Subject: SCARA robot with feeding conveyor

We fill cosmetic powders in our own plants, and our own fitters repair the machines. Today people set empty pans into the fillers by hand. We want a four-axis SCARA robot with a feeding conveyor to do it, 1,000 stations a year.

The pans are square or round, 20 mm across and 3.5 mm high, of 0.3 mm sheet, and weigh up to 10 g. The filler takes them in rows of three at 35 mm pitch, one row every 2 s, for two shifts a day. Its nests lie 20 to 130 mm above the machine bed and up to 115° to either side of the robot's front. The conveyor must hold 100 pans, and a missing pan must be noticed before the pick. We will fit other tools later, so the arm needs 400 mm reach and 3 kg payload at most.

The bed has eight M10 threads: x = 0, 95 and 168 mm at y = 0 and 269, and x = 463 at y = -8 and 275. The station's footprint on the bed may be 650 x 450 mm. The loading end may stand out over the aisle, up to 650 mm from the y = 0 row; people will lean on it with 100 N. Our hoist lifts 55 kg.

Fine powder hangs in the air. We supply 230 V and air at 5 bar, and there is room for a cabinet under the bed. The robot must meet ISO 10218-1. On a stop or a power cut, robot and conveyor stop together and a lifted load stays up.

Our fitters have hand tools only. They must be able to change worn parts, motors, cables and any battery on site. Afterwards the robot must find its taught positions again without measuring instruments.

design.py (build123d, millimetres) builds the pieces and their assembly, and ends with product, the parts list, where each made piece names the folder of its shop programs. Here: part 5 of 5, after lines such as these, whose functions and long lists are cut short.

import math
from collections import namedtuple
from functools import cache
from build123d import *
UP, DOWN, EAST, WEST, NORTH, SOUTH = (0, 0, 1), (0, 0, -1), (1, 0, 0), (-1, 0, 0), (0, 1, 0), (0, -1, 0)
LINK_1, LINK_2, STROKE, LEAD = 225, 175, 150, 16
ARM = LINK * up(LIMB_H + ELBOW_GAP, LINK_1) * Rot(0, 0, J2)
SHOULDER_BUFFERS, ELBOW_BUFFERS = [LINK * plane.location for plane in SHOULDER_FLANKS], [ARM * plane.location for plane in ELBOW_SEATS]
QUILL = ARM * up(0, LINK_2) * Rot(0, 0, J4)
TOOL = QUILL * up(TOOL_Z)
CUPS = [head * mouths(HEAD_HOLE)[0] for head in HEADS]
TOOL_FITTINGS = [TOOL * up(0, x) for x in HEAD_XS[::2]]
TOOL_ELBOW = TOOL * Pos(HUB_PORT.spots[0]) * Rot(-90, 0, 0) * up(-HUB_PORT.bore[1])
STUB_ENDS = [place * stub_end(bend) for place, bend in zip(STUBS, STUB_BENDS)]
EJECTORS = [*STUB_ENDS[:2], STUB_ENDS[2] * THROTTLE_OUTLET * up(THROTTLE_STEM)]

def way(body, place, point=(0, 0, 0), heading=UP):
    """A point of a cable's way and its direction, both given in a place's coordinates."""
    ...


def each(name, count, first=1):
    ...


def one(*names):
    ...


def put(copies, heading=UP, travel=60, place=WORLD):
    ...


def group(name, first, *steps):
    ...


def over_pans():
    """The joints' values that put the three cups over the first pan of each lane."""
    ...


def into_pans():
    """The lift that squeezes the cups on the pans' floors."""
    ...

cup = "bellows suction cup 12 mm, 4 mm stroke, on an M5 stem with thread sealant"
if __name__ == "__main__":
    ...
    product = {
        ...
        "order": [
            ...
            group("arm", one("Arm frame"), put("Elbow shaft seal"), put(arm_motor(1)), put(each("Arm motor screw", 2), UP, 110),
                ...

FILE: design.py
                  put(each("Mount dowel", 2)), put("Nut mount", UP, 100), put(each("Mount screw", 6)),
                  # The quill goes up through the spline nut, top first. The ball nut is run off its dummy sleeve onto the top, where the helix runs out, and screwed down to its seat.
                  # Its bearing is bolted once the quill has been run through its stroke and has aligned it.
                  put("Quill", DOWN, 300), {**put(one("Nut bearing-2", "Ball nut"), UP, 14 * LEAD), "lead": LEAD, "at": tuple(QUILL.position)},
                  put(each("Nut bearing screw", 2, 7)), put("Nut pulley", UP, 200), put(each("Nut pulley screw", 4)),
                  put(each("Plate spacer", 4)), put("@roll motor", UP, 80), put(each("Plate screw", 4, 5), UP, 110), put("@lift motor", UP, 200), put(each("Plate screw", 4), UP, 110),
                  put(each("Stop sleeve", 4)), put("Stop plate", UP, 200), put(each("Stop plate screw", 4)),
                  put(each("Motor plug", 3, 2) + each("Encoder plug", 3, 2), WEST, 130, ARM), put("Nut cover", DOWN), put(each("Nut cover screw", 3), DOWN),
                  put("Stroke buffer-2"), put("Stroke collar-2"), put("Stroke buffer-1", DOWN), put("Stroke collar-1", DOWN), put("Collar circlip-1", DOWN), put("Collar circlip-2"),
                  put(each("Collar screw", 2), NORTH, 30, QUILL), put("Cover trim", UP, 240), put("Harness stay", SOUTH, place=ARM), put(each("Bracket screw", 4, 5), SOUTH, place=ARM),
                  put("@user panel", UP, 210), put(each("Bracket screw", 4), NORTH, place=ARM), put(each("Stay screw", 2)), put("Elbow output O-ring", DOWN),
                  group("link", one("Inner link"), *(put(copies, place=place) for k, place in enumerate(SHOULDER_BUFFERS)
                                                     for copies in (f"Shoulder stop buffer-{k + 1}", each("Shoulder stop screw", 2, 2 * k + 1)))),
                  put("@link", DOWN, 80), put(each("Link screw", 12, 13), DOWN),
                  # The harness's base end is still free: its plugs, gland and conduit go through the cover's window.
                  put("@cover", UP, 260), put(each("Cover screw", 3))),
            put("@arm"), put(each("Link screw", 12)),
            # Only now is the arch closed: the plugs go through the gland's hole, and onto the panel before it is screwed on.
            put("Conduit gland-2"), put("Harness cord grip"), put("Gland cap-2"),
            group("panel", one("Connector panel"), put("User socket-1", WEST), put(each("Socket screw", 2), WEST), put("Robot socket", WEST), put(each("Connector screw", 4), WEST),
                  put("Large union-1", WEST), put("Large union nut-1", EAST), put("Large union-2", WEST), put("Large union nut-2", EAST),
                  put("Small union-1", WEST), put("Small union nut-1", EAST), put("Earth screw", WEST), put("Earth lug", EAST), put("Earth nut", EAST),
                  put(one("Harness plug", "User plug"), EAST)),
            put("@panel", WEST), put(each("Panel screw", 4), WEST),
            {"put": one("Motor plug", "Encoder plug"), "path": [(-25, 0, 0), (0, 90, 0)]},  # through the battery hatch
            put("@battery", NORTH), put(each("Panel screw", 4, 5), NORTH), put("Robot plug", WEST),
            put("Ejector stay"), put(each("Ejector stay screw", 2)), put(each("Ejector tube", 2)), put("Flow control tube"),
            put("Ejector-1", place=EJECTORS[0]), put("Ejector-2", place=EJECTORS[1]),
            put("Flow control", place=STUB_ENDS[2]), put("Ejector-3", place=EJECTORS[2]), {"put": one("Lower cable tie", "Upper cable tie"), "in_place": "tied"},

            group("tool", one("Tool bar"), put(each("Straight fitting", 2)), put("Hub O-ring"), put("Tool hub"), put(each("Tool screw", 2), DOWN),
                  put("Banjo fitting", NORTH, place=TOOL),
                  *(step for k in (3, 2, 1) for step in (put(f"Suction head-{k}", DOWN), put([f"Cup stem-{k}", f"Suction cup-{k}"], DOWN), put(f"Head set screw-{k}", WEST, 90, TOOL)))),
            {"put": ["@tool"], "path": [(0, 0, -20), (200, 0, 0)]}, put(each("Hub set screw", 2), SOUTH, place=TOOL),
        ],
        "show": [
            {"move": {**over_pans(), "conveyor": 360}, "seconds": 0.8},
            {"move": {"lift": into_pans()}, "seconds": 0.5}, {"move": {"lift": 0}, "seconds": 0.5},
            {"move": {"shoulder": -45, "elbow": 75, "roll": 150, "conveyor": 900}, "seconds": 1.4},
            {"move": {"lift": -120}, "seconds": 0.7}, {"move": {"lift": 0}, "seconds": 0.7},
            {"move": {"shoulder": 0, "elbow": 0, "roll": 0, "conveyor": 1440}, "seconds": 1.4},
        ],
        "spec": {"grams": 47000,
                 "flows": [{"of": "air", "bar": 0.8, "in": way("", cup, (0, 0, -1))[1], "out": outlet[1], "bore": 1.5} for cup, outlet in zip(CUPS, (
                     way("", TOOL_FITTINGS[0], (0, 0, 5)), way("", TOOL_ELBOW, (0, -5, 7)), way("", TOOL_FITTINGS[1], (0, 0, 5))))]},
        "stands": False, "mounted": ["Table plate-1"],
    }
